A builder of loaders and forestry machines needs an axial piston variable pump to feed its working hydraulics from the engine. A fixed pump wastes fuel when the operator holds a load or moves slowly. This one must give only the flow that is called for, hold a set margin over the machine's load signal, and cut its flow to nothing at a set pressure. When the demand returns it must go back to full flow by itself, at any pressure up to 250 bar.

It turns clockwise at up to 2,600 rpm, outdoors, in mineral oil at up to 80 °C. The buyer takes 8,000 a year.

The machine fixes these faces:
- SAE B two-bolt mount: pilot 101.6 mm, M12 bolts 146 mm apart
- 13-tooth 16/32 spline, 30°
- SAE code 61 flanges on opposite sides: 2 inch suction, 1 inch pressure
- drain M22 x 1.5, load signal M10 x 1

The maker is a hydraulics works. It can hob splines at 16/32 pitch only, and fitters assemble by hand with a press and gauges.

| Target | Limit |
|---|---|
| Flow at 2,600 rpm | at least 100 l/min |
| Pressure, set by the machine's cylinders and relief valve | 250 bar continuous, 315 peak |
| Drive torque at 250 bar | at most 220 Nm |
| Pressure setting | 100 to 250 bar, never above 315 |
| Margin over load signal | 15 to 25 bar |
| Inlet / case pressure, set by the tank lines | 0.8 / 2 bar absolute |
| Room behind mounting face | 260 long, 190 wide, 240 high (mm) |
| Dry mass | 25 kg |
| Factory cost | €450 |

**Design reasoning**

**How much oil in a turn**

Flow and torque bracket the displacement. 100 l/min at 2,600 rpm needs 38.5 cc a turn before leakage. 220 Nm at 250 bar allows 55 cc before friction. I take 45 cc, which leaves room for both losses.

A bent-axis pump would do this with little side load on its pistons, but its barrel has to swing. A barrel 96 mm across, with its far end 85 mm from the hinge and swung 25°, reaches 85 sin 25 + 48 cos 25 = 79 mm from the shaft's axis. A yoke with oil ways and a case wall still have to go round that, and I have 95 mm to each side. A tilting plate with a barrel that stays in line leaves the ports fixed in a cover, so I choose that.

Seven pistons would serve, but the ideal flow ripple is 2.5 % against 1.5 % with nine, and each piston would carry 29 % more thrust. With nine on a 70 mm pitch circle and 17.5° of tilt, the stroke is 70 tan 17.5 = 22.1 mm, and 17 mm bores give 45.1 cc. A flatter 15° would need 18.4 mm bores. Slippers scaled up to match would be 24.9 mm wide, and the pistons stand only 23.9 mm apart.

At 250 bar one piston pushes 25 x 227 = 5.7 kN, and the group about 25.5 kN on average. The side load on a piston is 5.7 tan 17.5 = 1.8 kN. At full reach the ball overhangs the bore's mouth by 25 mm and 29 mm of piston is still guided, so the peak pressure at the mouth is about 33 MPa. I run hardened steel pistons directly in a ductile iron barrel, which saves nine bronze liners if the endurance run shows no scuffing.

The side loads add up to 8 kN across the shaft. I centre the barrel's spline in the plane of the piston balls, in a sleeve that reaches into the plate's hole, so that this force doesn't tip the barrel off its valve plate. Both splines are 16/32, the pitch that the works can hob. The shaft is turned from 16MnCr5, carburised and ground. Its weakest section in torsion is the 18.2 mm neck behind the drive spline: 179 Nm gives 151 MPa there.

**Getting the plate back on stroke**

The plate rocks on two journals of 42 mm radius. Roller segments would turn easily but cost more than lined steel strip, so the cost target picks the strip. Friction then decides the layout. At 0.08 the shells resist with 25.5 kN x 0.08 x 42 mm = 86 Nm. A spring at 46 mm would need 1.9 kN to beat that. A second control piston would beat it, at the price of another honed bore.

Instead I put the cradle's axis 5 mm above the line of thrust. The pistons themselves then drive the plate towards full stroke with about 126 Nm at 250 bar, and the spring only has to set the plate at start-up, with 106 N. Bare bronze shells would stick once friction passed 4.9/42 = 0.12, so the PTFE lining is essential.

One 24 mm control piston flattens the plate. It has to overcome 126 + 86 Nm and the spring, about 4.2 kN at its 52 mm lever, or some 94 bar on its face. Its bore slopes at 18° over the barrel, which uses height that I have and adds no length. Its plug is the stop at full tilt, and a collar meets a step at zero.

**Sealing without a heavy drag**

A pocket under each slipper carries about 94 % of its thrust at full tilt, and 99 % with the plate flat. The barrel's sealing land is 11 mm wide. Pressure over half a turn lifts with roughly 8.75 x 35π = 962 mm², against 4.5 x 227 = 1,021 mm² pressing down, so on average the barrel stays seated. With only four pistons pressing, on 908 mm², the lift has still to be worked out. A 625 N spring also presses the barrel down. Through three pins, a bronze ball and a retainer plate, the same spring holds the slippers down while their cylinders fill. The valve plate is solid aluminium bronze, because a bonded steel back would add a process for a plate only 5 mm thick.

**Iron round the oil**

The housing is grey iron GJL-300, sand-cast round a main core and two small ones for the mounting bolts' scoops. The case sees only tank pressure, so I can thin its walls to about 6 mm for the mass limit. The control cylinder sees full pressure: with about 8 mm of wall round its 28.5 mm chamber, the hoop stress is about 75 MPa at 315 bar. The 5 mm cross drilling may triple that locally, to 225 MPa against a tensile strength of about 300, so fatigue there has to be worked out. The flange is turned, the rest is cut on five axes, and the control bore is honed.

The cover is ductile iron, because it carries the ports, the rear bearing and the thrust together. Oil in a single long outlet would press the bearing's hub away from the rim, so I split the outlet into five mouths with four bridges, 20 mm deep. Four M12 screws at 130 Nm clamp with some 54 kN each. Five pistons at 315 bar push with 36 kN in all.

**Two spools on top**

Both regulators use the same 6.5 mm spool. The lower one limits the pressure, and 250 bar on 33.2 mm² is 830 N. Two nested springs give 132 N/mm together, so a turn of the M8 screw changes the setting by 50 bar. The screw's head lands on its nut at about 280 bar. The upper spool has a light spring and the load signal behind it. At rest the control piston drains through both spools in series, so either one can take the pump off stroke. A 1.2 mm orifice into the control cylinder and a 0.8 mm bleed out of it steady the motion. The body is a separate iron casting, which can be set up and replaced as a unit.

**Putting it together by hand**

I buy the taper roller bearings, seals, circlips, screws, plugs and pins. The front cup goes into the housing, then the front cone, the shells, the bias spring and the plate, and the shaft is pressed home. The rotating group slides on as a unit. The rear cone is a sliding fit, so a fitter can try the cover on, measure the end play and pick a shim from a graded set. The cover follows with its valve plate, then the shaft seal, the control piston, the drain plug and the regulator.

**Against the brief**

- Flow: 117 l/min before leakage; met if less than 17 l/min leaks, which is to be tested. The bleed takes about 2.5 l/min at cut-off.
- Pressure: not shown yet. At 315 bar the shaft's neck sees 190 MPa before friction. It and the control cylinder need a fatigue sum, the castings a pressure test and the group an endurance run.
- Torque: met, 179 Nm ideal, or about 193 Nm at an assumed 93 % efficiency.
- Pressure setting: covers about 50 to 280 bar. A stop at 310 bar would pass the limit with a spring load only 2 % high, and coil springs commonly vary by more. At 280 bar the load may be 12 % high, which gives 314 bar, or 10 % low, which still gives 252. Whether the springs and the screw's length together keep to that has to be tested.
- Margin: set to 20 bar, adjustable from about 10 to 34. Holding 15 to 25 at every flow is to be tested.
- Return to full flow: 126 against 86 Nm, if the lining keeps to 0.08. To be tested, also after wear.
- Inlet: 1 m/s in the port, but up to 7 m/s in the barrel's ports. Filling at 0.8 bar is to be tested.
- Case: met. The shaft seal is rated for 5 bar.
- Oil at 80 °C: the NBR static rings take 100 °C and the FKM lip 200. Leakage from 250 bar runs some 14 °C hotter, so the case's temperature has to be measured.
- Outdoors: paint and a dust lip protect it. Rust on the blackened parts is to be tested, and the buyer has still to be asked for the lowest temperature.
- Mounting and ports: met, to the standard sizes. There are two drain ports. The top one takes the tank line, which keeps the case full, and a screw plug shuts the side one, which would otherwise spill the case's oil.
- Room: met, 234 long behind the face, 172 wide and 215 high.
- Mass: about 24 kg by estimate, too near 25 to count as met. It has to be summed from the model.
- Cost: not costed. Before release it has to be, at 8,000 a year. Strip shells, the solid bronze plate, unlined bores and a single control piston serve it.

Some weak spots stay open. The control piston's line contact on the plate's arm runs near 570 MPa. If that passes the unhardened iron's limit, still to be worked out, the nose must be hardened. The valve plate suits one direction of rotation only. The front bearing carries about 5.1 kN, and its life still has to be worked out from the machine's duty and proved on it.

design.py (build123d, millimetres) builds the pieces and their assembly, and ends with product, the parts list, where each made piece names the folder of its shop programs. Its other words: bodies: what moves as one, the first standing still; joins: how the copies of a body hold; joints: a tree, each at 0 in the pose drawn; after: joints that move first; flexible: thin and springy; stops: copies that meet at the end of a range; loops: pins that close a linkage; followers: pushed along until they touch; springs: their two ends; order: each copy with the way it comes from, and how far; show: about six seconds of the product at work; stands: false if it is held, hung or bolted down; mounted: what a wall, door or bench holds; part_of: the larger machine; yearly: how many are made in a year; spec: the ratings, loads, sizes and flows of such a product. Part 1 of 2:

FILE: design.py
"""Variable axial piston pump, 45 cc a turn, 250 bar, right-hand rotation, with a two-spool compensator.

The castings are drawn with x along the shaft, from the mounting face; turned pieces along z.
"""
import math
from collections import namedtuple
from functools import cache

from build123d import *


def sin(degrees):
    return math.sin(math.radians(degrees))


def cos(degrees):
    return math.cos(math.radians(degrees))


def tan(degrees):
    return math.tan(math.radians(degrees))


X, Y, Z = Vector(1, 0, 0), Vector(0, 1, 0), Vector(0, 0, 1)
ON_BASE = (Align.CENTER, Align.CENTER, Align.MIN)
HANGING = (Align.CENTER, Align.CENTER, Align.MAX)
AXIS_Z = 76
DRAFT, STOCK = 1.5, 2.5
DRILL_POINT = 0.3  # height of a 118 degree point, in diameters

# A drilled hole: its mouth, the way in, the full diameter and depth, then thread, counterbore (diameter, depth) and countersink
Drilling = namedtuple("Drilling", "at along d depth tap pitch thread seat sink", defaults=(0, 0, 0, None, 0))

# Bought parts
Bearing = namedtuple("Bearing", "bore od width cone cup roller rollers angle lean apex middle")
FRONT_BEARING = Bearing(30, 55, 17, 17, 13, 5.9, 19, 16, 14, -77, 87.5)  # ISO 355 32006
REAR_BEARING = Bearing(20, 47, 15.25, 14, 12, 6.3, 14, 13, 11, -78, 87.5)  # ISO 355 30204
Circlip = namedtuple("Circlip", "groove lug band gap")
SEAL_CLIP, BARREL_CLIP = Circlip(49.5, 6.4, 4.4, 7.3), Circlip(44.5, 5.9, 4.1, 7.1)  # DIN 472, 47 and 42
CLIP_T, CLIP_SLOT = 1.75, 1.85
Plug = namedtuple("Plug", "d pitch length collar height key socket")
SMALL_PLUG, LARGE_PLUG = Plug(10, 1, 8, 14, 3, 5, 5), Plug(30, 1.5, 16, 36, 4, 17, 9)  # DIN 908
DRAIN_PLUG = Plug(22, 1.5, 14, 27, 5, 10, 7.5)  # with a captive seal under its collar
Screw = namedtuple("Screw", "d pitch length head key")
COVER_SCREW, VALVE_SCREW = Screw(12, 1.75, 45, 18, 10), Screw(6, 1, 30, 10, 5)  # ISO 4762, class 10.9
SHELL_SCREW = Screw(4, 0.7, 10, 8.96, 2.5)  # ISO 10642, set with thread locker and trapped under the journals
SEAL_OD, SEAL_W = 47, 7  # width
LEAD_IN = (0.8, 1.6)  # for seals that are pushed into a bore: wide, long
SHIM_OD, SHIM_T = 28, 1.5  # DIN 988; picked for each pump after a trial fit, for a bearing preload of 0 to 0.05
ORIFICE = Screw(5, 0.8, 5, 5, 2.5)  # a drilled set screw, set with thread locker
ORIFICE_D, BLEED_D, SIGNAL_ORIFICE_D = 1.2, 0.8, 0.8  # into the control cylinder, out of it to the case, and into the sensor
SQUEEZE = 0.8  # an O-ring's groove is this many cords deep
PORT_RING, PLUG_RING, CONTROL_RING, COVER_RING = (5, 1.5), (9, 1.5), (29, 2), (122, 2.5)  # bore, cord

# Mounting flange, SAE J744 B two-bolt
PILOT_D, PILOT_L, PILOT_CHAMFER = 101.58, 9.5, 1
BOLT_SPAN, BOLT_SLOT = 146, 14.3
FLANGE_T, EAR_Y, EAR_Z = 12.5, 86, 18
FLANGE_TOP, FLANGE_BOTTOM = (17, 72), (30, -63)
RECESS_D, RECESS_X = 85, -4
WASHER_ROOM_Y, WASHER_ROOM = 59, [(FLANGE_T, 20, 4), (FLANGE_T, -20, 4), (23, -15, 4), (23, 15, 4)]
SCOOP_DEPTH = 17  # the scoop behind each ear lets an M12 x 35 bolt in, and a ring spanner over its head
SCOOP = [(18, 59, 26), (28, 59, 20), (38, 60.5, 15), (48, 64, 14), (58, 76, 19)]  # x, floor, half height

# Shaft, with the SAE B spline: ANSI B92.1, 13 teeth, 16/32 pitch, 30 degrees
Spline = namedtuple("Spline", "teeth root tip")
SPLINE_MODULE, SPLINE_ANGLE = 25.4 / 16, 30
SPLINE_ALLOWANCE, SPLINE_PLAY = 0.06, 0.1  # the shaft's teeth are so much thinner than half a pitch (class 5), the barrel's gaps so much wider
DRIVE_SPLINE = Spline(13, 18.5, 22.2)
BARREL_SPLINE, HUB_SPLINE = Spline(17, 24.75, 28.4), Spline(17, 25.4, 28.9)
SHAFT_NOSE, DRIVE_SPLINE_END, NECK_X, NECK_D, NECK_R, SEAL_LEAD = -41, -20, (-16.2, -8.5), 18.2, 6, (-3, 0.3)
COLLAR_D, COLLAR_T, COLLAR_FILLET, SHAFT_D = 36, 4, 0.8, 24.5
CENTRE_D, CENTRE_PILOT, CENTRE_DEPTH = 6.7, 3.2, 7  # DIN 332 A
SEAL_X, FRONT_CUP_X = 1.75, 12
TRACK_D, TRACK_END = 29.9, 10  # the seal's track lies under the front cone's bore, which so passes without scoring it
REAR_SEAT_D = 19.99  # g6: the rear cone comes off by hand, to change the shim or draw the barrel
COLLAR_X = FRONT_CUP_X + FRONT_BEARING.width

# Housing
JOINT_X, JOINT_Y, JOINT_Z, JOINT_R = 152, 78, 74, 23
BODY = [  # x, half width, top, bottom, upper and lower corner radius
    (-2, 57, 59, 57, 50, 51), (26, 65, 66, 66, 46, 54), (50, 71, 70, 71, 43, 56), (74, 74, 72, 73, 41, 58), (98, 76, 73, 73, 38, 55),
    (122, 77.5, 74, 73, 29, 36), (146, JOINT_Y, JOINT_Z, 73, JOINT_R, 26), (170, JOINT_Y, JOINT_Z, 73, JOINT_R, 26)]
RIDGE = [  # x, half width at the shoulder, top, corner radius
    (5, 13, 91, 9), (33, 21.5, 91, 9), (61, 22, 91.5, 11), (89, 22.5, 96.5, 18), (117, 23, 104, 21.5), (145, 23, 111, 22), (170, 23, 117.5, 22)]
RIDGE_NOSE, RIDGE_LEAN, RIDGE_DRAFT = (13, 74), 27, 6
ROOM = [(23, 53, 50, 30), (38, 54, 57, 31), (53, 60, 63, 44), (68, 65.5, 65.5, 63)]
ROOM_R, REAR_BORE_D, REAR_BORE_L, NOSE_CORE_D = 66, 126, 8, 39
RIB_X, RIB_Y, PAD_X, PAD_Y, PAD_Z = 92, -47, 86, 74, 85
FOOT_X, FOOT_Y = (15, 39), 22
PANEL_X, PANEL_Z, PANEL_Y, PANEL_LEAN = (49, 129), (33, 24), 77, 4
BLEND = 4
TOP_DRAIN_X, TOP_DRAIN_Z = 41, 90
SIDE_DRAIN_X, SIDE_DRAIN_R, SIDE_DRAIN_ANGLE = 109, 88.5, 43.5
DRAIN_D, DRAIN_PITCH, DRAIN_THREAD, DRAIN_SEAT, DRAIN_SINK = 22, 1.5, 14, 34, 23  # ISO 9974, M22 x 1.5
SIDE_DRAIN_HOLLOW = 0.5  # the seat stands this far out of its hollow
COVER_SCREWS = [(y, z) for y in (-57, 57) for z in (-58, 58)]

# Rotating group
PISTONS, PITCH_R, BORE_D, TILT = 9, 35, 17, 17.5
CROWN_X = 68  # where the plane of the pistons' balls meets the axis at full stroke
PISTON_D, PISTON_L, PISTON_NECK_D, PISTON_NECK_R = 16.97, 54.5, 7.5, 2
BALL_D, BALL_FLAT, PISTON_HOLLOW, PISTON_OIL_D = 12.64, 6, (11, 39.5), 2.5
SLIPPER_H, SLIPPER_D, SLIPPER_FLANGE, SLIPPER_NECK_D, SOCKET_D = 9, 23, 3.5, 15.5, 12.7
SLIPPER_RIM, SLIPPER_POCKET, SLIPPER_WELL_D, SLIPPER_OIL_D = (13.2, 3), (11.5, 0.5), 5, 1
RETAINER_D, RETAINER_T, RETAINER_LIP, RETAINER_HOLE_D = 98, 3.5, (45, 3), 19.2
RETAINER_PITCH_R = round(PITCH_R * (1 + 1 / cos(TILT)) / 2, 2)
SEAT_FIT, CUP_FIT = 0.015, 0.025  # m6 under the front bearing, N7 round both
SPHERE_R, SPHERE_FRONT, SPHERE_BACK, SPHERE_PLAY = 21, -11, 4.5, 0.03
BARREL_X, BARREL_L, BARREL_D, HUB_D, HUB_L, SPRING_FLOOR = 75, 65, 96, 44, 7, 18
SLEEVE_D, SLEEVE_PLAY, HUB_SPLINE_L, HUB_BORE_D = 34, 0.08, 22, 29.5
SLEEVE_Z = CROWN_X - HUB_SPLINE_L / 2 - BARREL_X  # the spline is centred on the crown, so the pistons' side load doesn't tip the barrel
CYLINDER_FLOOR, CYLINDER_STEP, CYLINDER_LEAD, SPRING_ROOM_D, BARREL_CLIP_AT = 59.5, 0.5, 0.3, 42, 60
LAND_W, LAND_H, KIDNEY_W, BARREL_PORT_ARC = 11, 1, 6.5, 16
PAD_GROOVE = 3.969  # parts the barrel's sealing land from the pads that steady it, and vents between them
PUSH_PINS, PUSH_PIN, PUSH_PIN_R, PUSH_HOLE_D = 3, (3, 22), 18.8, 3.1
WASHER_OD, WASHER_ID, WASHER_T = 41.5, 29, 2.66
PLATE_X, PLATE_D, PLATE_T, PLATE_BORE, PLATE_RELIEF = BARREL_X + BARREL_L, 96, 5, 47.2, 0.5
LAND = (PITCH_R - LAND_W / 2, PITCH_R + LAND_W / 2)  # on barrel and plate: so narrow that the oil between them doesn't lift them
KIDNEY_ARC, OUTLETS, OUTLET_ARC, NOTCH = 140, 5, 12, (1.587, 0.8, 12)  # notch: width, depth, degrees
OUTLET_ANGLES = [(k - OUTLETS // 2) * (KIDNEY_ARC - OUTLET_ARC) / (OUTLETS - 1) for k in range(OUTLETS)]  # from the middle of the pressure side
DOWEL, DOWEL_R, DOWEL_HOLE_D, DOWEL_SEAT_D = (4, 12), 43.5, 4.2, 3.97
WASHER_X = (CROWN_X + SPHERE_BACK + PUSH_PIN[1], BARREL_X + BARREL_CLIP_AT - CLIP_T - WASHER_T)
BARREL_SPLINE_X = (CROWN_X - HUB_SPLINE_L / 2 - 3, CROWN_X + HUB_SPLINE_L / 2 + 4)

# Swashplate, about the crown, and cradle
OFFSET = 5  # the cradle's axis lies above the pistons' thrust, which so drives the plate back on stroke against the cradle's friction
PIVOT = CROWN_X * X + (OFFSET * Z).rotate(Axis.Y, TILT / 2)
JOURNAL_AT = (OFFSET * Z).rotate(Axis.Y, -TILT / 2)
SWASH_T, SWASH_OUTLINE = 17, (102, 99, 47)
SWASH_HOLE = [(43, 0), (51, -3.5)]  # diameter and height, at face and back: it opens downward for the shaft, and leaves the bridge under the arm full
JOURNAL_R, JOURNAL_Y, GUIDE_R, GUIDE_Y = 42, 32, 43.5, 28.5
ARM_H, ARM_TOP, ARM_W, NOSE_R = 49, 65, (62, 18), 24
NOSE = Vector(-SLIPPER_H - NOSE_R, 0, ARM_H)
SHELL_T, SHELL_W, SHELL_ARC, SHELL_Y, SHELL_SINK = 3.04, 17, (-24, 50), 40.9, 0.3  # lined with PTFE: friction 0.08 at most, 3.4 mm against the offset
SHELL_R = JOURNAL_R + 0.04  # of the steel back, under the lining
SEAT_R = SHELL_R + SHELL_T
BIAS_X, BIAS_Z, BIAS_POCKET_D, BIAS_SEAT_R = (9, 58), 51, 30, 1.8
BIAS_POCKET_DROP = 5  # the pocket opens downward, the way that the spring's far end swings
ARM_ROOM_Y, ARM_ROOM_Z = 20, 55

# Control cylinder, measured forward from the end of its boss
CONTROL_END, CONTROL_SLOPE = Vector(162, 0, 92), 18
CONTROL_WAY = Vector(-cos(CONTROL_SLOPE), 0, -sin(CONTROL_SLOPE))
CONTROL_BORE_D, CONTROL_BORE_L, CONTROL_WALL = 24, 75, (7.5, 13.5)  # wall: at the mouth, and at the plug
CONTROL_D, CONTROL_COLLAR, CONTROL_TIP, CONTROL_HOLLOW = 23.97, (27.5, 6), (18, 11), (14, 52)
CONTROL_PILOT_D, BLEED_AT = 8, 7.5  # the hollow's narrow end, and the bleed's distance from the tip
CONTROL_RELIEF, CONTROL_CROSS_HOLE = 0.6, (4, 11)  # hole: diameter, and its distance from the rear end


def control_reach(tilt):
    """How far the control piston's face lies from the end of the boss."""
    return (PIVOT + (NOSE - JOURNAL_AT).rotate(Axis.Y, tilt) - CONTROL_END).dot(CONTROL_WAY) - NOSE_R


CONTROL_L = round(control_reach(TILT) - LARGE_PLUG.length, 2)
CONTROL_STROKE = round(control_reach(0) - control_reach(TILT), 2)

# End cover, with SAE J518 code 61 ports
Port = namedtuple("Port", "side d long short screw pitch thread")
SUCTION = Port(-1, 50, 77.8, 42.9, 12, 1.75, 20)  # 2 inch
PRESSURE = Port(1, 25, 52.4, 26.2, 10, 1.5, 17)  # 1 inch
PORT_X, PORT_Y, PORT_FLOOR_Y = 194, 84, 22
COVER_T, BLOCK_X, BLOCK_Y, BLOCK_Z, BLOCK_CORNER = 27, 234, 72, 52, (15, 19)
DOME_R, DOME_X, HOLLOW_D, HOLLOW_X = 51, 212, 30, 186
SPIGOT_X, SPIGOT_D, SPIGOT_GROOVE = PLATE_X + PLATE_T, REAR_BORE_D - 0.04, (2, 3.15)  # groove: from the tip, wide
REAR_CUP_X, SHAFT_ROOM = SPIGOT_X + 9, (40, 4)
SHIM_X = REAR_CUP_X - REAR_BEARING.width - SHIM_T
SHAFT_END = REAR_CUP_X - 0.5
GALLERY_ARC, GALLERY_W, MOUTH_W = 138, (4, 13), 7  # the mouths are milled to size
GALLERY_X, GALLERY_R = {SUCTION: 156, PRESSURE: 165}, (2, 6)  # radii at the pressure gallery's roof and floor
# Angles and arc. The bridges between the outlets tie the bearing's hub to the rim, against the oil that presses them apart
MOUTHS = {SUCTION: ([180], KIDNEY_ARC), PRESSURE: (OUTLET_ANGLES, OUTLET_ARC)}
NOTCH_Y, NOTCH_Z = 27, 65  # room for the control boss
FEED_Y, FEED_Z, DROP_X, DROP_Z = 37, 66, 166, 78  # outlet oil to the compensator
COVER_DOWEL_AT, COVER_DOWEL_OUT = Vector(JOINT_X, -FEED_Y, FEED_Z), 5  # clocks the cover, and with it the valve plate

# Compensator, from its mounting face
VALVE_Y, VALVE_END_X, VALVE_FOOT, TOWER_R, TOWER_X, BELLY = 49, 176, (90, 143, 23, 20), 11.5, 97, (17, 143)
VALVE_SCREWS = [(x, y) for x in (98.5, 134) for y in (-17, 17)]
VALVE_SEAT_Z, SIGNAL_AT, SIGNAL_BOSS_D = 19.5, Vector(156, -19, 37.5), 22
PASSAGE_D, PASSAGE_X = 4, dict(feed=106, control=116, link=126, case=136)
SPOOL_BORE_D, SPOOL_D, SPOOL_STEM_D, SPOOL_L, SPOOL_STROKE = 6.5, 6.48, 4, 52.5, 2
SPOOL_LANDS, SPOOL_HEAD, SPOOL_BORE_L = [(21, 25), (37, 41.5)], (7.5, 3), 57
SPOOL_GROOVES, SPOOL_GROOVE = (22.4, 23.6, 38, 39.25, 40.5), (5.7, 0.5)  # they even out the pressure round the lands; floor, width
SPOOL_STOP = (8, SMALL_PLUG.length + SPOOL_HEAD[1] + SPOOL_STROKE)  # the step that the spool's head meets
SEAT_LIFT, STEM_L = 1, 14.5  # the spring's seat stays clear of the chamber's floor, and of the follower at any setting
SEAT_T, SEAT_DIMPLE, FOLLOWER_T, FOLLOWER_SPIGOT, FOLLOWER_PLAY = 4.5, 3, 7, 3, 0.04
ADJUSTER_D, ADJUSTER_PITCH, CAP_PITCH, CAP_THREAD_L, CAP_RELIEF, CAP_LEAD = 8, 1.25, 1, 12, 2, 0.5
BUTTON_HEAD, NUT_H, THIN_NUT_H = (14, 4.4, 5), 6.8, 4  # ISO 7380 (diameter, height, key), ISO 4032, ISO 4035
VENT_D = 1.5  # airs the room behind the follower
Coil = namedtuple("Coil", "wire od coils free fitted")
Stage = namedtuple("Stage", "z face nose thread hexagon corners cap_l cap_wall bore chamber flange coil inner screw turns cap_ring follower_ring back_up")
# Set to 250 bar, 50 a turn; at 280 the screw's head stops on its nut. The seat's flange is a dashpot in its chamber.
# Two springs of opposite hand, one inside the other, share the load
LIMITER = Stage(16, 84, 28, 24, 28.575, 30.6, 35.75, 9.75, 19, 20, 19.6, Coil(3.7, 18.5, 6, 48.3, 43), Coil(2.1, 10.5, 10, 48.3, 43),
                20, (-0.6, 4), (23, 2), (15.5, 2), 0)
# Set to 20 bar, from 34 to 10. The signal's orifice damps it
SENSOR = Stage(42, 94, 22, 14, 19.05, 20.8, 29, 13, 8.5, 10, 9, Coil(1.5, 8, 10, 28, 25.5), None, 30, (-2, 1.5), (13, 1.5), (6, 1.5), 1)
BARREL_COIL = Coil(4.5, 40, 3, 53.5, round(WASHER_X[1] - WASHER_X[0] - WASHER_T, 2))
BIAS_COIL = Coil(2.8, 28, 7, 68, BIAS_X[1] - BIAS_X[0])


def facing(at, way):
    return Plane(origin=at, z_dir=way)


def half_section(outline):
    """The face inside corners (r, z) in the XZ plane; an arc leads to a corner (r, z, radius)."""
    with BuildSketch(Plane.XZ) as sketch:
        with BuildLine():
            for a, b in zip(outline, outline[1:] + outline[:1]):
                RadiusArc(a[:2], b[:2], b[2]) if len(b) > 2 else Line(a[:2], b)
        make_face()
    return sketch.sketch


def drilled(hole):
    """The room that a drilling takes."""
    steps = [hole.seat] * bool(hole.seat) + [(hole.tap, hole.thread)] * bool(hole.tap) + [(hole.d, hole.depth)]
    tops = [-1] + [depth for _, depth in steps]
    outline = [corner for (d, depth), top in zip(steps, tops) for corner in ((d / 2, top), (d / 2, depth))]
    if hole.sink:
        outline[:1] = [(hole.sink / 2 + 1, -1), (hole.tap / 2, (hole.sink - hole.tap) / 2)]
    section = half_section([(0, -1), *outline, (0, hole.depth + DRILL_POINT * hole.d)])
    return facing(hole.at, hole.along) * Solid.revolve(section.face(), 360, Axis.Z)


def tapped(at, along, d, pitch, thread, seat=None, sink=0):
    return Drilling(Vector(at), along, round(d - pitch + 0.01, 1), thread + 2 * pitch, d, pitch, thread, seat, sink)


def ring_seat(ring):
    return ring[0] + 2 * ring[1], SQUEEZE * ring[1]


def plug_port(at, along):
    return tapped(at, along, SMALL_PLUG.d, SMALL_PLUG.pitch, SMALL_PLUG.length + 1.5 * SMALL_PLUG.pitch, ring_seat(PLUG_RING))


def half_tooth(spline, r):
    """Half the angle that an involute tooth takes up at a radius."""
    pressure = math.degrees(math.acos(SPLINE_MODULE * spline.teeth / 2 * cos(SPLINE_ANGLE) / r))
    return 90 / spline.teeth + math.degrees(tan(SPLINE_ANGLE) - tan(pressure)) - SPLINE_ANGLE + pressure


def spline_outline(spline, thicker=0):
    """Three corners to each flank: root, middle and tip."""
    play = math.degrees(thicker / SPLINE_MODULE / spline.teeth)
    flank = [(r, half_tooth(spline, r) + play) for r in (spline.root / 2, (spline.root + spline.tip) / 4, spline.tip / 2)]
    tooth = [(r, -a) for r, a in flank] + flank[::-1]
    middles = [360 * (k + 0.5) / spline.teeth for k in range(spline.teeth)]
    return [(r * cos(middle + a), r * sin(middle + a)) for middle in middles for r, a in tooth]


def spline_face(spline, thicker=0):
    points = spline_outline(spline, thicker)
    with BuildSketch() as sketch:
        with BuildLine():
            for k in range(0, len(points), 6):
                ThreePointArc(points[k:k + 3])
                RadiusArc(points[k + 2], points[k + 3], -spline.tip / 2)
                ThreePointArc(points[k + 3:k + 6])
                RadiusArc(points[k + 5], points[(k + 6) % len(points)], -spline.root / 2)
        make_face()
    return sketch.sketch


def kidney(middle, arc, width):
    """A slot on the pistons' pitch circle."""
    return SlotArc(CenterArc((0, 0), PITCH_R, middle - arc / 2, arc), width)


def casing_section(x, y, top, bottom, upper, lower):
    """A rounded rectangle across the shaft, its sides drafted from the parting plane."""
    high, low = y - top * tan(DRAFT), y - bottom * tan(DRAFT)
    with BuildSketch(Plane.YZ.offset(x)) as sketch:
        Polygon((y, 0), (high, top), (-high, top), (-y, 0), (-low, -bottom), (low, -bottom), align=None)
        fillet(sketch.vertices().group_by(Axis.Y)[-1], upper)
        fillet([v for v in sketch.vertices() if v.Y < -1], lower)
    return sketch.sketch.face()


def ridge_section(x, y, top, r, foot=45):
    crown, base = y - r * tan(RIDGE_DRAFT), y + (top - r - foot) * tan(RIDGE_DRAFT)
    with BuildSketch(Plane.YZ.offset(x)) as sketch:
        Polygon((base, foot), (crown, top), (-crown, top), (-base, foot), align=None)
        fillet(sketch.vertices().group_by(Axis.Y)[-1], r)
    return sketch.sketch.face()


def drafted_slab(x0, x1, draft=DRAFT):
    """All between two planes across the shaft, which lean together above and below the parting plane."""
    lean = 120 * tan(draft)
    with BuildPart() as slab:
        with BuildSketch(Plane.XZ):
            Polygon((x0, 0), (x0 + lean, -120), (x1 - lean, -120), (x1, 0), (x1 - lean, 120), (x0 + lean, 120), align=None)
        extrude(amount=120, both=True)
    return slab.part


def blend(part, feature, radius, where=lambda edge: True):
    """Adds a feature to the part in hand, with a fillet where the two meet."""
    before = part.part
    add(feature)
    fillet(new_edges(before, feature, combined=part.part).filter_by(where), radius)


def control_plane(u):
    return Plane(origin=CONTROL_END + CONTROL_WAY * u, x_dir=Y, z_dir=-CONTROL_WAY)


def drain_plane(side):
    way = Vector(0, -cos(SIDE_DRAIN_ANGLE), side * sin(SIDE_DRAIN_ANGLE))
    return facing(SIDE_DRAIN_X * X + way * SIDE_DRAIN_R, way)


def ridge():
    """The hood over the swashplate's arm, which rises into the control cylinder."""
    nose = facing((RIDGE_NOSE[0], 0, RIDGE_NOSE[1]), X.rotate(Axis.Y, RIDGE_LEAN))
    with BuildPart() as hood:
        loft([ridge_section(*row) for row in RIDGE])
        split(bisect_by=nose)
        fillet([e for e in hood.faces().filter_by(nose).edges() if e.center().Z > 50], 2 * BLEND - 1)
    return hood.part


def pad(x, y0, y1, top, edge):
    with BuildPart() as block:
        with BuildSketch(Plane.XY.offset(top)):
            with Locations((x, y0)):
                RectangleRounded(100, y1 - y0, 8, align=Align.MIN)
        extrude(amount=20 - top, taper=-DRAFT)
        fillet(block.edges().group_by(Axis.Z)[-1], edge)
        split(bisect_by=Plane.YZ.offset(BODY[-1][0]), keep=Keep.BOTTOM)
    return block.part


def panel(side):
    half = (PANEL_X[1] - PANEL_X[0]) / 2
    top = Plane(origin=(PANEL_X[0] + half, side * PANEL_Y, 0), x_dir=X.rotate(Axis.Z, side * PANEL_LEAN), z_dir=(Y * side).rotate(Axis.Z, side * PANEL_LEAN))
    with BuildPart() as plate:
        with BuildSketch(top) as outline:
            Polygon((-half, -PANEL_Z[0]), (half, -PANEL_Z[1]), (half, PANEL_Z[1]), (-half, PANEL_Z[0]), align=None)
            fillet(outline.vertices().group_by(Axis.X)[0], 27)
            fillet(outline.vertices().group_by(Axis.X)[-1], 10)
        extrude(amount=-10, taper=-40)
        fillet(plate.faces().filter_by(top).sort_by(SortBy.AREA)[0].edges(), 2.5)
        add(Plane(top.origin, x_dir=top.z_dir) * drafted_slab(-30, -0.05, 1), mode=Mode.INTERSECT)
    return plate.part


def flange():
    half = [FLANGE_BOTTOM, (EAR_Y - 0.5, -EAR_Z), (EAR_Y, 0), (EAR_Y - 0.5, EAR_Z), FLANGE_TOP]
    with BuildPart() as plate:
        with BuildSketch(Plane.YZ.offset(-10)) as outline:
            Polygon(*half, *[(-y, z) for y, z in reversed(half)], align=None)
            fillet(outline.vertices().group_by(Axis.Y)[0], 45)
            fillet(outline.vertices().group_by(Axis.Y)[-1], 20)
            fillet([v for v in outline.vertices() if abs(abs(v.Y) - EAR_Z) < 0.1], 5)
        extrude(amount=30)
        add(drafted_slab(-2 * STOCK, FLANGE_T + STOCK), mode=Mode.INTERSECT)
    return plate.part


@cache
def housing_outside():
    """The housing's outer form as cast, with stock on the faces that are machined."""
    with BuildPart() as body:
        loft([casing_section(*row) for row in BODY])
        blend(body, ridge(), 5)
        blend(body, pad(RIB_X, RIB_Y, 0, PAD_Z + 1, 7), 3)  # the rib is the pad's twin, for left-hand pumps
        add(pad(PAD_X, 0, PAD_Y, PAD_Z + STOCK, 1))
        for side in (-1, 1):
            blend(body, panel(side), 3)
        with Locations((TOP_DRAIN_X, 0, TOP_DRAIN_Z + 2)):
            boss = Cone(DRAIN_SEAT / 2 + 3, DRAIN_SEAT / 2 - 0.5, 8, align=HANGING, mode=Mode.PRIVATE)
        blend(body, boss, 2)
        for side in (1, -1):  # hollows for the drain, and for its twin below
            with Locations(drain_plane(side).offset(-SIDE_DRAIN_HOLLOW)):
                Cone(DRAIN_SEAT / 2 + 1, DRAIN_SEAT / 2 + 21, 17, align=ON_BASE, mode=Mode.SUBTRACT)
        with Locations(drain_plane(1).offset(2)):
            Cone(DRAIN_SEAT / 2 + 24, DRAIN_SEAT / 2 - 2.2, 24, align=HANGING)
        with BuildPart(mode=Mode.SUBTRACT):  # all behind the joint face, but for the control cylinder
            add(box_between((JOINT_X - 10, -100, -100), (220, 100, 119)))
            add(drafted_slab(0, JOINT_X + 2 * STOCK), mode=Mode.SUBTRACT)
            sides = Pos(JOINT_X, 0, 0) * Rot(0, 0, 90) * drafted_slab(-PAD_EDGE_Y - 4, PAD_EDGE_Y + 4)
            add(control_plane(-STOCK) * box_between((-40, -36, -60), (40, 40, 0)) & sides, mode=Mode.SUBTRACT)
        with BuildSketch(Plane.XY.offset(-AXIS_Z)):
            with Locations((sum(FOOT_X) / 2, 0)):
                RectangleRounded(FOOT_X[1] - FOOT_X[0], 2 * FOOT_Y, BLEND)
        blend(body, extrude(amount=30, taper=-8, mode=Mode.PRIVATE), 3)
        add(flange())
        with Locations(Plane.YZ):
            pilot = Cylinder(PILOT_D / 2 + STOCK, 20, align=HANGING, mode=Mode.PRIVATE)
        add(pilot & drafted_slab(-PILOT_L - 1.5 * STOCK, 10))
    return body.part


def bolt_scoop(side):
    with BuildPart() as scoop:
        for x, floor, high in SCOOP:
            with BuildSketch(Plane.YZ.offset(x)):
                with Locations((side * (floor + SCOOP_DEPTH), 0)):
                    Ellipse(SCOOP_DEPTH, high)
        loft()
    return scoop.part


@cache
def housing_room():
    """The room that the core leaves."""
    lip = JOINT_X - REAR_BORE_L
    with BuildPart() as room:
        for x, y, z, r in ROOM:
            with BuildSketch(Plane.YZ.offset(x)):
                RectangleRounded(2 * y, 2 * z, r)
        loft()
        with Locations(Plane.YZ.offset(ROOM[-1][0] - 1)):
            Cylinder(ROOM_R + 0.3, lip - ROOM[-1][0] + 2, align=ON_BASE)
            Cylinder(REAR_BORE_D / 2 - STOCK, 130, align=ON_BASE)
        for wide, r in ((SHELL_W + 2, SEAT_R - 1.5), (35, SEAT_R + 2)):  # saddles under the shells, and their flanks
            with BuildPart(mode=Mode.SUBTRACT):
                with BuildSketch(Plane.XZ.offset(1 - JOURNAL_Y)):
                    with Locations((PIVOT.X, PIVOT.Z)):
                        low, high = [(-SEAT_R * cos(a), SEAT_R * sin(a)) for a in (SHELL_ARC[0] - 1, SHELL_ARC[1] + 1)]
                        Polygon(low, high, (high[0] - 20, high[1] + 20), (-60, 30), (-60, low[1] - 8), align=None)
                        Circle(r, mode=Mode.SUBTRACT)
                extrude(amount=-wide)
                mirror(about=Plane.XZ)
        with Locations(Plane.YZ.offset(-50)):
            Cylinder(NOSE_CORE_D / 2, 80, align=ON_BASE)
        with Locations(Plane.YZ.offset(FRONT_CUP_X + STOCK)):
            Cylinder(FRONT_BEARING.od / 2 - STOCK, 20, align=ON_BASE)
        with BuildSketch(Plane.YZ.offset(ROOM[0][0] + 1)):
            with Locations((0, ARM_ROOM_Z - 10)):
                SlotCenterToCenter(20, 2 * ARM_ROOM_Y, rotation=90)
        extrude(amount=CROWN_X - 5)
        for x, wider in ((BIAS_X[0], 0), (ROOM[0][0] + 2, BIAS_POCKET_DROP)):
            with BuildSketch(Plane.YZ.offset(x)):
                with Locations((0, BIAS_Z - wider / 2)):
                    Circle((BIAS_POCKET_D + wider) / 2)
        loft()
        with Locations(control_plane(CONTROL_BORE_L)):
            Cone(*[CONTROL_BORE_D / 2 + wall for wall in CONTROL_WALL], CONTROL_BORE_L - 15, align=ON_BASE, mode=Mode.SUBTRACT)
            Cylinder(CONTROL_BORE_D / 2 + 3, 30, align=HANGING)
    return room.part


def between(a, b, d, past=1):
    return Drilling(a, (b - a).normalized(), d, round((b - a).length + past, 1))


# Oil ways between the cover, the compensator's pad, the control cylinder and the case
PAD = {name: Vector(x, VALVE_Y, PAD_Z) for name, x in PASSAGE_X.items()}
FEED_BEND = Vector(PASSAGE_X["feed"], 41, 63.5)  # the feed keeps inboard, over 4 from the case return
CROSS_Z, CROSS_WAY = 75, -Y.rotate(Axis.Z, 16)
CROSS_AT = Vector(PASSAGE_X["control"], VALVE_Y, CROSS_Z) - CROSS_WAY * 22.5
CONTROL_STOP = LARGE_PLUG.length + CONTROL_COLLAR[1] + CONTROL_STROKE
HOUSING_HOLES = {
    "top drain": [Drilling(Vector(TOP_DRAIN_X, 0, TOP_DRAIN_Z), -Z, DRAIN_D - DRAIN_PITCH, 26, DRAIN_D, DRAIN_PITCH, DRAIN_THREAD, sink=DRAIN_SINK)],
    "side drain": [Drilling(drain_plane(1).origin, -drain_plane(1).z_dir, DRAIN_D - DRAIN_PITCH, 29, DRAIN_D, DRAIN_PITCH, DRAIN_THREAD, sink=DRAIN_SINK)],
    "cover screws": [tapped((JOINT_X, y, z), -X, COVER_SCREW.d, COVER_SCREW.pitch, 21) for y, z in COVER_SCREWS],
    "valve screws": [tapped((x, VALVE_Y + y, PAD_Z), -Z, VALVE_SCREW.d, VALVE_SCREW.pitch, 12) for x, y in VALVE_SCREWS],
    "shell screws": [tapped(PIVOT + (-SEAT_R, y, 0), -X, SHELL_SCREW.d, SHELL_SCREW.pitch, 8.5) for y in (-SHELL_Y, SHELL_Y)],
    "dowel": [Drilling(COVER_DOWEL_AT, -X, DOWEL[0] + 0.1, COVER_DOWEL_OUT + 1)],
    "feed": [between(Vector(JOINT_X, FEED_Y, FEED_Z), FEED_BEND, PASSAGE_D)],
    "feed riser": [between(PAD["feed"], FEED_BEND, PASSAGE_D)],
    "cross plug": [plug_port(CROSS_AT, CROSS_WAY)],
    "cross drilling": [Drilling(CROSS_AT, CROSS_WAY, PASSAGE_D + 1, 64)],
    "control riser": [Drilling(PAD["control"], -Z, PASSAGE_D, PAD_Z - CROSS_Z)],
    "case return": [Drilling(PAD["case"], -Z.rotate(Axis.X, -7), PASSAGE_D - 0.5, 39)],
}
HOUSING_BORES = {  # flat-bottomed: mouth, way in, diameter, depth
    "top drain seat": Drilling(Vector(TOP_DRAIN_X, 0, TOP_DRAIN_Z + 5), -Z, DRAIN_SEAT + 4, 5),
    "side drain seat": Drilling(drain_plane(1).offset(5).origin, -drain_plane(1).z_dir, DRAIN_SEAT + 1, 5),
    "cross plug seat": Drilling(CROSS_AT - CROSS_WAY * 12, CROSS_WAY, SMALL_PLUG.collar + 1, 12),
    "cover seat": Drilling(JOINT_X * X, -X, REAR_BORE_D, REAR_BORE_L),
    "cup seat": Drilling(JOINT_X * X, -X, FRONT_BEARING.od - CUP_FIT, JOINT_X - FRONT_CUP_X),
    "control ring seat": Drilling(CONTROL_END, CONTROL_WAY, *ring_seat(CONTROL_RING)),
    "control chamber": Drilling(CONTROL_END, CONTROL_WAY, LARGE_PLUG.d - LARGE_PLUG.pitch, CONTROL_STOP),
    "control bore": Drilling(CONTROL_END, CONTROL_WAY, CONTROL_BORE_D, CONTROL_BORE_L + 2),
}
CONTROL_THREAD = LARGE_PLUG.length + 3
PAD_EDGE_Y = NOTCH_Y - 1.5
JOINT_BOXES = [((JOINT_X, -100, -100), (200, 100, NOTCH_Z + 1)),
               ((JOINT_X, -100, NOTCH_Z), (200, -PAD_EDGE_Y, 100)), ((JOINT_X, PAD_EDGE_Y, NOTCH_Z), (200, 100, 100))]
PAD_BOX = ((PAD_X - 10, PAD_EDGE_Y, PAD_Z), (JOINT_X + 10, 100, 100))
NOSE_OUTLINE = [(100, 0), (PILOT_D / 2, 0), (PILOT_D / 2, PILOT_CHAMFER - PILOT_L), (PILOT_D / 2 - PILOT_CHAMFER, -PILOT_L),
                (RECESS_D / 2, -PILOT_L), (RECESS_D / 2, RECESS_X), (SEAL_OD / 2 + LEAD_IN[0], RECESS_X), (SEAL_OD / 2, RECESS_X + LEAD_IN[1]),
                (SEAL_OD / 2, FRONT_CUP_X + 4)]


def box_between(low, high):
    return Solid.make_box(*(Vector(high) - Vector(low)), Plane(low))


def make_housing():
    with BuildPart() as housing:
        add(housing_outside())
        add(housing_room(), mode=Mode.SUBTRACT)
        nose = half_section([*NOSE_OUTLINE, (0, FRONT_CUP_X + 4), (0, -20), (100, -20)])
        revolve(Plane.YZ * nose.face(), Axis.X, mode=Mode.SUBTRACT)
        with Locations(Plane.YZ.offset(SEAL_X)):
            Cylinder(SEAL_CLIP.groove / 2, CLIP_SLOT, align=HANGING, mode=Mode.SUBTRACT)
        with BuildSketch(Plane.YZ):
            with Locations(*[(side * (BOLT_SPAN / 2 + 15), 0) for side in (-1, 1)]):
                SlotCenterToCenter(30, BOLT_SLOT)
        extrude(amount=FLANGE_T + STOCK + 1, mode=Mode.SUBTRACT)
        for side in (-1, 1):
            with BuildSketch(Plane.XZ.offset(side * WASHER_ROOM_Y)) as pocket:  # room for the mounting bolt's head and washer
                Polygon(*[corner[:2] for corner in WASHER_ROOM], align=None)
                for end in (0, -1):
                    fillet(pocket.vertices().group_by(Axis.X)[end], WASHER_ROOM[end][2])
            extrude(amount=side * 30, mode=Mode.SUBTRACT)
            add(bolt_scoop(side), mode=Mode.SUBTRACT)
        for low, high in (*JOINT_BOXES, PAD_BOX):
            add(box_between(low, high), mode=Mode.SUBTRACT)
        add(control_plane(0) * box_between((-PAD_EDGE_Y - 2, -30, 0), (PAD_EDGE_Y + 2, 30, 10)), mode=Mode.SUBTRACT)
        with BuildPart(mode=Mode.SUBTRACT):  # seats for the cradle shells
            with Locations(*[facing(PIVOT + y * Y, Y) for y in (-SHELL_Y, SHELL_Y)]):
                Cylinder(SEAT_R, SHELL_W + 3.5)
            split(bisect_by=Plane.YZ.offset(CROWN_X - 20), keep=Keep.BOTTOM)
        for bore in HOUSING_BORES.values():
            with Locations(facing(bore.at, bore.along)):
                Cylinder(bore.d / 2, bore.depth, align=ON_BASE, mode=Mode.SUBTRACT)
        with Locations(Plane.YZ.offset(JOINT_X)):
            Cone(REAR_BORE_D / 2, REAR_BORE_D / 2 + LEAD_IN[0], LEAD_IN[1], align=HANGING, mode=Mode.SUBTRACT)
        with Locations(control_plane(0)):
            Cylinder(LARGE_PLUG.d / 2, CONTROL_THREAD, align=HANGING, mode=Mode.SUBTRACT)
        add([drilled(hole) for holes in HOUSING_HOLES.values() for hole in holes], mode=Mode.SUBTRACT)
    return housing.part


def port_pad(side):
    """A port's flange, which narrows toward the cover's middle."""
    corner_x, corner_z = BLOCK_X - BLOCK_CORNER[0], BLOCK_Z - BLOCK_CORNER[1]
    half = [(JOINT_X + 2, BLOCK_Z), (corner_x, BLOCK_Z), (BLOCK_X - 1, corner_z)]
    with BuildPart() as block:
        with BuildSketch(Plane.XZ.offset(side * BLOCK_Y)) as outline:
            Polygon((JOINT_X + 0.5, 0), *[(x, -z) for x, z in half], (BLOCK_X, 0), *reversed(half), align=None)
            fillet([v for v in outline.vertices() if v.X > PORT_X and abs(v.Y) > 1], 10)
        extrude(amount=side * 20)
        extrude(Plane.XZ.offset(side * BLOCK_Y) * outline.sketch_local, amount=-side * 18, taper=12)
        add(Pos(PORT_X, 0, 0) * Rot(0, 0, -90 * side) * drafted_slab(BLOCK_Y - 17.5, PORT_Y + 1.4 * STOCK), mode=Mode.INTERSECT)
    return block.part


@cache
def cover_outside():
    """The cover's outer form as cast, with stock on the faces that are machined."""
    front, back = JOINT_X - 2 * STOCK, JOINT_X + COVER_T + STOCK + 0.5
    with BuildPart() as cover:
        extrude(casing_section(front - 1, JOINT_Y, JOINT_Z, JOINT_Z, JOINT_R, JOINT_R), 40, dir=X)
        add(drafted_slab(front, back), mode=Mode.INTERSECT)
        split(bisect_by=Plane.XY)
        fillet([e for e in cover.faces().sort_by(Axis.X)[-1].edges() if e.center().Z > 1], 5)
        mirror(about=Plane.XY)
        with BuildSketch(Plane.YZ.offset(front - 1)):
            with Locations((0, NOTCH_Z)):
                Trapezoid(2 * NOTCH_Y + 8, 13, 73, rotation=180, align=(Align.CENTER, Align.MAX))
        extrude(amount=40, mode=Mode.SUBTRACT)
        with Locations(Plane.YZ.offset(JOINT_X)):
            spigot = Cylinder(SPIGOT_D / 2 + 2, 20, align=HANGING, mode=Mode.PRIVATE)
        add(spigot & drafted_slab(SPIGOT_X - 1.5 * STOCK, JOINT_X - 0.5))
        with BuildPart(mode=Mode.PRIVATE) as ports:
            with Locations(Plane.YZ.offset(back - 5)):
                Cone(DOME_R + 2, DOME_R - 1, DOME_X - back + 5, align=ON_BASE)
            fillet(ports.edges().filter_by(GeomType.CIRCLE).sort_by(Axis.X)[-1], 10)
            add(drafted_slab(0, DOME_X - 0.1), mode=Mode.INTERSECT)
            with Locations(facing(PORT_X * X, Y)):
                Cylinder(SUCTION.d / 2 + 8, 2 * BLOCK_Y)
            add([port_pad(side) for side in (-1, 1)])
            with Locations(*[facing((JOINT_X + COVER_T, y, z), X) for y, z in COVER_SCREWS]):  # room for the screws' heads
                Cylinder(COVER_SCREW.head / 2 + 1.5, 60, align=ON_BASE, mode=Mode.SUBTRACT)
        blend(cover, ports.part, 3, lambda edge: abs(edge.center().Y) < 30 or abs(edge.center().Y) < 66 and abs(edge.center().Z) < 40)
        with Locations((DROP_X, FEED_Y, DROP_Z + 2)):
            Cone(11, 9, 14, align=HANGING)
    return cover.part


@cache
def cover_gallery(port):
    """The cored way from a port to its kidney."""
    with BuildPart() as gallery:
        with BuildSketch(Plane.YZ.offset(GALLERY_X[port])):
            add(GALLERIES[port])
        extrude(amount=PORT_X + 4 - GALLERY_X[port])
        if port is PRESSURE:
            for end, radius in zip((0, -1), GALLERY_R):
                fillet(gallery.edges().group_by(Axis.X)[end], radius)
        with BuildSketch(Plane.YZ.offset(SPIGOT_X - 10)):
            add(CORED_MOUTHS[port])
        extrude(amount=GALLERY_X[port] - SPIGOT_X + 11)
        with BuildPart(mode=Mode.PRIVATE) as bore:
            with Locations(facing((PORT_X, port.side * PORT_FLOOR_Y, 0), Y * port.side)):
                Cylinder(port.d / 2, PORT_Y + 30 - PORT_FLOOR_Y, align=ON_BASE)
            fillet(bore.edges().filter_by(GeomType.CIRCLE).sort_by(Axis((0, 0, 0), Y * port.side))[0], port.d / 4)
        add(bore.part)
    return gallery.part


def cover_hollow():
    """Cored behind the shaft's end, where the metal would be thickest."""
    with BuildPart() as hollow:
        with Locations(Plane.YZ.offset(HOLLOW_X)):
            Cylinder(HOLLOW_D / 2, HOLLOW_X - SPIGOT_X + 10, align=HANGING)
        fillet(hollow.edges().filter_by(GeomType.CIRCLE).sort_by(Axis.X)[-1], HOLLOW_D / 3)
    return hollow.part


GALLERIES = {port: kidney(90 - 90 * port.side, GALLERY_ARC, GALLERY_W[1]) for port in MOUTHS}
CORED_MOUTHS = {port: [kidney(a, arc + GALLERY_ARC - KIDNEY_ARC, GALLERY_W[0]) for a in angles] for port, (angles, arc) in MOUTHS.items()}
MILLED_MOUTHS = {port: [kidney(a, arc, MOUTH_W) for a in angles] for port, (angles, arc) in MOUTHS.items()}
DROP_AT = Vector(DROP_X, FEED_Y, DROP_Z)
COVER_HOLES = {
    "screws": [Drilling(Vector(JOINT_X, y, z), X, COVER_SCREW.d + 1.5, COVER_T + 3) for y, z in COVER_SCREWS],
    "dowels": [Drilling(at, X, DOWEL_SEAT_D, DOWEL[1] - PLATE_T + 2) for at in (Vector(SPIGOT_X, 0, DOWEL_R), COVER_DOWEL_AT)],
    "feed": [Drilling(Vector(JOINT_X, FEED_Y, FEED_Z), X, PASSAGE_D, DROP_X - JOINT_X, seat=ring_seat(PORT_RING))],
    "drop plug": [plug_port(DROP_AT, -Z)],
    "drop": [Drilling(DROP_AT, -Z, 8.5, DROP_Z - 15)],
    **{port: [tapped((PORT_X + a * port.short / 2, port.side * PORT_Y, b * port.long / 2), Y * -port.side, port.screw, port.pitch, port.thread,
                     sink=port.screw + 0.6) for a in (-1, 1) for b in (-1, 1)] for port in (SUCTION, PRESSURE)},
}
SPIGOT_GROOVE_D = REAR_BORE_D - 2 * SQUEEZE * COVER_RING[1]


def make_end_cover():
    groove = SPIGOT_X + SPIGOT_GROOVE[0], SPIGOT_X + sum(SPIGOT_GROOVE)
    r, cup, room = SPIGOT_D / 2, (REAR_BEARING.od - CUP_FIT) / 2, REAR_CUP_X + SHAFT_ROOM[1]
    with BuildPart() as cover:
        add(cover_outside())
        add([cover_gallery(SUCTION), cover_gallery(PRESSURE), cover_hollow()], mode=Mode.SUBTRACT)
        front = half_section([(0, 130), (120, 130), (120, JOINT_X), (r, JOINT_X), (r, groove[1]), (SPIGOT_GROOVE_D / 2, groove[1]),
                              (SPIGOT_GROOVE_D / 2, groove[0]), (r, groove[0]), (r, SPIGOT_X), (cup, SPIGOT_X), (cup, REAR_CUP_X),
                              (SHAFT_ROOM[0] / 2, REAR_CUP_X), (SHAFT_ROOM[0] / 2, room), (0, room)])
        revolve(Plane.YZ * front.face(), Axis.X, mode=Mode.SUBTRACT)
        for port, slots in MILLED_MOUTHS.items():
            with BuildSketch(Plane.YZ.offset(SPIGOT_X)):
                add(slots)
            extrude(amount=GALLERY_X[port] + 1 - SPIGOT_X, mode=Mode.SUBTRACT)
        with Locations(*[facing((PORT_X, side * PORT_Y, 0), Y * side) for side in (-1, 1)]):
            Box(150, 150, 10, align=ON_BASE, mode=Mode.SUBTRACT)
        with Locations(DROP_AT, *[facing((JOINT_X + COVER_T, y, z), X) for y, z in COVER_SCREWS]):
            Cylinder(COVER_SCREW.head / 2 + 1, 10, align=ON_BASE, mode=Mode.SUBTRACT)
        add([drilled(hole) for holes in COVER_HOLES.values() for hole in holes], mode=Mode.SUBTRACT)
    return cover.part


def centre_hole(z, way):
    cone = (CENTRE_D - CENTRE_PILOT) / 2 / tan(30)
    return [(0, z + way * (CENTRE_DEPTH + DRILL_POINT * CENTRE_PILOT)), (CENTRE_PILOT / 2, z + way * CENTRE_DEPTH),
            (CENTRE_PILOT / 2, z + way * cone), (CENTRE_D / 2, z)]


def shaft_outline(stock=0, tips=(DRIVE_SPLINE.tip, BARREL_SPLINE.tip)):
    """From the drive end to the rear end; stock lies on the seats that are ground."""
    track, front, rear = [d / 2 + stock for d in (TRACK_D, FRONT_BEARING.bore + SEAT_FIT, REAR_SEAT_D)]
    r, drive, splined, (x0, x1) = SHAFT_D / 2, tips[0] / 2 + stock, tips[1] / 2, BARREL_SPLINE_X
    return [(drive - 1.5, SHAFT_NOSE), (drive, SHAFT_NOSE + 1.5), (drive, DRIVE_SPLINE_END), (NECK_D / 2, NECK_X[0]), (NECK_D / 2, NECK_X[1]),
            (track - 1.3, SEAL_LEAD[0], NECK_R), (track, SEAL_LEAD[1]), (track, TRACK_END), (front, TRACK_END + 1), (front, COLLAR_X - COLLAR_FILLET),
            (front + COLLAR_FILLET, COLLAR_X, COLLAR_FILLET), (COLLAR_D / 2, COLLAR_X), (COLLAR_D / 2, COLLAR_X + COLLAR_T),
            (r, COLLAR_X + 2 * COLLAR_T), (r, x0 - 4), (splined, x0), (splined, x1 - 2), (r, x1), (r, SHIM_X), (rear, SHIM_X),
            (rear, SHAFT_END - 1), (rear - 1, SHAFT_END)]


SHAFT_SPLINES = [(DRIVE_SPLINE, SHAFT_NOSE, NECK_X[0]), (BARREL_SPLINE, BARREL_SPLINE_X[0] - 4, BARREL_SPLINE_X[1])]


def make_shaft():
    with BuildPart() as shaft:
        revolve(half_section([*centre_hole(SHAFT_NOSE, 1), *shaft_outline(), *reversed(centre_hole(SHAFT_END, -1))]).face(), Axis.Z)
        for spline, start, end in SHAFT_SPLINES:
            with BuildSketch(Plane.XY.offset(start)):
                Circle(spline.tip / 2 + 1)
                add(spline_face(spline._replace(tip=spline.tip + 0.4), -SPLINE_ALLOWANCE), mode=Mode.SUBTRACT)
            extrude(amount=end - start, mode=Mode.SUBTRACT)
    return shaft.part


BARREL_PORTS = [kidney(360 * k / PISTONS, BARREL_PORT_ARC, KIDNEY_W) for k in range(PISTONS)]


def make_barrel():
    back, r, room, splined = BARREL_L - LAND_H, BARREL_D / 2, SPRING_ROOM_D / 2, SLEEVE_Z + HUB_SPLINE_L
    with BuildPart() as barrel:
        revolve(half_section([(0, SLEEVE_Z), (SLEEVE_D / 2, SLEEVE_Z), (SLEEVE_D / 2, 0), (HUB_D / 2, 0), (HUB_D / 2, HUB_L), (r - 1, HUB_L),
                              (r, HUB_L + 1), (r, BARREL_L - 1), (r - 1, BARREL_L), (LAND[0], BARREL_L), (LAND[0], back), (room, back),
                              (room, SPRING_FLOOR), (HUB_BORE_D / 2, SPRING_FLOOR), (HUB_BORE_D / 2, splined), (0, splined)]).face(), Axis.Z)
        with BuildSketch(Plane.XY.offset(back)):
            Circle(LAND[1] + PAD_GROOVE)
            with PolarLocations(r, PISTONS):
                Rectangle(r - LAND[1] + PAD_GROOVE, PAD_GROOVE)
            Circle(LAND[1], mode=Mode.SUBTRACT)
        extrude(amount=LAND_H, mode=Mode.SUBTRACT)
        with Locations((0, 0, BARREL_CLIP_AT)):
            Cylinder(BARREL_CLIP.groove / 2, CLIP_SLOT, align=HANGING, mode=Mode.SUBTRACT)
        with PolarLocations(PITCH_R, PISTONS):
            Cylinder(BORE_D / 2, CYLINDER_FLOOR - CYLINDER_STEP, align=ON_BASE, mode=Mode.SUBTRACT)
            Cylinder((BORE_D - CYLINDER_STEP) / 2, CYLINDER_FLOOR, align=ON_BASE, mode=Mode.SUBTRACT)
            with Locations((0, 0, HUB_L)):
                Cone(BORE_D / 2 + CYLINDER_LEAD, BORE_D / 2, CYLINDER_LEAD, align=ON_BASE, mode=Mode.SUBTRACT)
        with PolarLocations(PUSH_PIN_R, PUSH_PINS):
            Cylinder(PUSH_HOLE_D / 2, SPRING_FLOOR, align=ON_BASE, mode=Mode.SUBTRACT)
        with BuildSketch(Plane.XY.offset(BARREL_L)):
            add(BARREL_PORTS)
        extrude(amount=CYLINDER_FLOOR - BARREL_L, mode=Mode.SUBTRACT)
        extrude(spline_face(HUB_SPLINE, SPLINE_PLAY), HUB_SPLINE_L, both=True, mode=Mode.SUBTRACT)
    return barrel.part


def on_circle(radius, value):
    return math.sqrt(radius ** 2 - value ** 2)


def piston_outline(stock=0):
    """Ball, hollow neck, 45 degree shoulder and shank."""
    ball, hollow, r = BALL_D / 2 + stock, PISTON_NECK_R - stock, PISTON_D / 2 + stock
    reach, out = BALL_D / 2 + PISTON_NECK_R, PISTON_NECK_D / 2 + PISTON_NECK_R
    up = on_circle(reach, out)
    foot = (out - hollow * cos(45), up + hollow * sin(45))
    return [(on_circle(ball, BALL_FLAT), -BALL_FLAT), (ball, 0, -ball), (out * ball / reach, up * ball / reach, -ball), (*foot, hollow),
            (r, foot[1] + r - foot[0]), (r, PISTON_L - 0.5), (r - 0.5, PISTON_L)]


def make_piston():
    with BuildPart() as piston:
        revolve(half_section([(0, -BALL_FLAT), *piston_outline(), (0, PISTON_L)]).face(), Axis.Z)
        add(drilled(Drilling(PISTON_L * Z, -Z, *PISTON_HOLLOW)), mode=Mode.SUBTRACT)
        Hole(PISTON_OIL_D / 2)
    return piston.part


def slipper_outline(rim):
    """From the sole round the rim into the socket; rim gives the corners above the ball's centre."""
    socket, well, flange = SOCKET_D / 2, SLIPPER_WELL_D / 2, SLIPPER_FLANGE - SLIPPER_H
    pocket, floor = SLIPPER_POCKET[0] / 2, SLIPPER_POCKET[1] - SLIPPER_H
    return [(0, floor), (pocket, floor), (pocket, -SLIPPER_H), (SLIPPER_D / 2, -SLIPPER_H), (SLIPPER_D / 2, flange),
            (SLIPPER_NECK_D / 2, flange), (SLIPPER_NECK_D / 2, 0), *rim, (well, -on_circle(socket, well), socket),
            (0, -on_circle(socket, well) - DRILL_POINT * SLIPPER_WELL_D)]


def make_slipper(rim=None):
    d, h = SLIPPER_RIM
    rolled = [(d / 2, h), (on_circle(SOCKET_D / 2, h), h)]
    with BuildPart() as slipper:
        revolve(half_section(slipper_outline(rim or rolled)).face(), Axis.Z)
        Hole(SLIPPER_OIL_D / 2)
    return slipper.part


RETAINER_FACE = SLIPPER_FLANGE - SLIPPER_H


def make_retainer():
    with BuildPart() as retainer:
        with Locations((0, 0, RETAINER_FACE)):
            Cylinder(RETAINER_D / 2, RETAINER_T, align=ON_BASE)
            Cylinder(RETAINER_LIP[0] / 2, RETAINER_LIP[1], align=HANGING)
        Sphere(SPHERE_R + SPHERE_PLAY, mode=Mode.SUBTRACT)
        with PolarLocations(RETAINER_PITCH_R, PISTONS):
            Hole(RETAINER_HOLE_D / 2)
    return retainer.part


def make_retainer_ball():
    with BuildPart() as ball:
        Sphere(SPHERE_R)
        split(bisect_by=Plane.XY.offset(SPHERE_FRONT))
        split(bisect_by=Plane.XY.offset(SPHERE_BACK), keep=Keep.BOTTOM)
        Hole((SLEEVE_D + SLEEVE_PLAY) / 2)
    return ball.part

# Angles on the valve plate run from bottom dead centre, the way the barrel turns
OPENINGS = [(270, KIDNEY_ARC), *[(90 + angle, OUTLET_ARC) for angle in OUTLET_ANGLES]]
NOTCHES = [(angle - (KIDNEY_ARC + NOTCH[2]) / 2, NOTCH[2]) for angle in (90, 270)]


def make_valve_plate():
    openings, notches = [kidney(*o, KIDNEY_W) for o in OPENINGS], [kidney(*n, NOTCH[0]) for n in NOTCHES]
    with BuildPart() as plate:
        Cylinder(PLATE_D / 2, PLATE_T - PLATE_RELIEF, align=ON_BASE)
        with BuildSketch():
            Circle(LAND[1])
            Circle(LAND[0], mode=Mode.SUBTRACT)
        extrude(amount=PLATE_T)
        Hole(PLATE_BORE / 2)
        with Locations((-DOWEL_R, 0)):
            Hole(DOWEL_HOLE_D / 2)
        for slots, depth in ((openings, PLATE_T), (notches, NOTCH[1])):
            with BuildSketch():
                add(slots)
            extrude(amount=depth, mode=Mode.SUBTRACT)
    return plate.part


SWASH_FACE, SWASH_BACK = -SLIPPER_H, -SLIPPER_H - SWASH_T


@cache
def swashplate_casting():
    """The swashplate as cast, with stock on the face, the journals and the arm's nose."""
    face, coil = Plane.YZ.offset(SWASH_FACE + 2), BIAS_COIL.od / 2
    seat = Rot(0, -TILT, 0) * Location(facing((BIAS_X[1] - CROWN_X, 0, BIAS_Z), X))
    with BuildPart() as groove:  # for the bias spring's end, round its spigot
        Cone(coil + 4.5, coil + 1.5, 8, align=HANGING)
        Cone(coil - BIAS_COIL.wire - 4, coil - BIAS_COIL.wire - 1, 5, align=HANGING, mode=Mode.SUBTRACT)
        fillet(groove.edges().group_by(Axis.Z)[-1], BIAS_SEAT_R)
    with BuildPart() as swash:
        with BuildSketch(face):
            RectangleRounded(*SWASH_OUTLINE)
        with BuildSketch(face) as arm:
            Polygon((-ARM_W[0] / 2, 30), (ARM_W[0] / 2, 30), (ARM_W[0] / 2, 40), (ARM_W[1] / 2, ARM_TOP), (-ARM_W[1] / 2, ARM_TOP), (-ARM_W[0] / 2, 40), align=None)
            fillet(arm.vertices().group_by(Axis.Y)[-1], 3)
        extrude(amount=-GUIDE_R - 2 - SWASH_FACE - 2, taper=DRAFT)
        with BuildPart(mode=Mode.INTERSECT):  # what stands on the back: two journals and the bias spring's seat
            with Locations(facing(JOURNAL_AT, Y)):
                Cylinder(GUIDE_R, 120)
            with Locations((SWASH_BACK, 0, 0)):
                Box(40, 120, 140, align=(Align.MIN, Align.CENTER, Align.CENTER))
            with BuildSketch() as gap:
                Polygon((SWASH_BACK, -GUIDE_Y), (SWASH_BACK, GUIDE_Y), (SWASH_BACK - 30, GUIDE_Y + 1), (SWASH_BACK - 30, -GUIDE_Y - 1), align=None)
                fillet(gap.vertices(), 2.5)
            extrude(amount=60, both=True, mode=Mode.SUBTRACT)
            with Locations(seat):  # sunk into the arm, where it swings least across the spring
                Cone(coil, coil + 4.5, 13, align=ON_BASE)
                Cylinder(coil, 6, align=HANGING)
                add(groove.part, mode=Mode.SUBTRACT)
        for plane, (d, z) in zip((face, Plane.YZ.offset(SWASH_BACK - 3)), SWASH_HOLE):
            with BuildSketch(plane):
                with Locations((0, z)):
                    Circle(d / 2)
        loft(mode=Mode.SUBTRACT)
    return swash.part
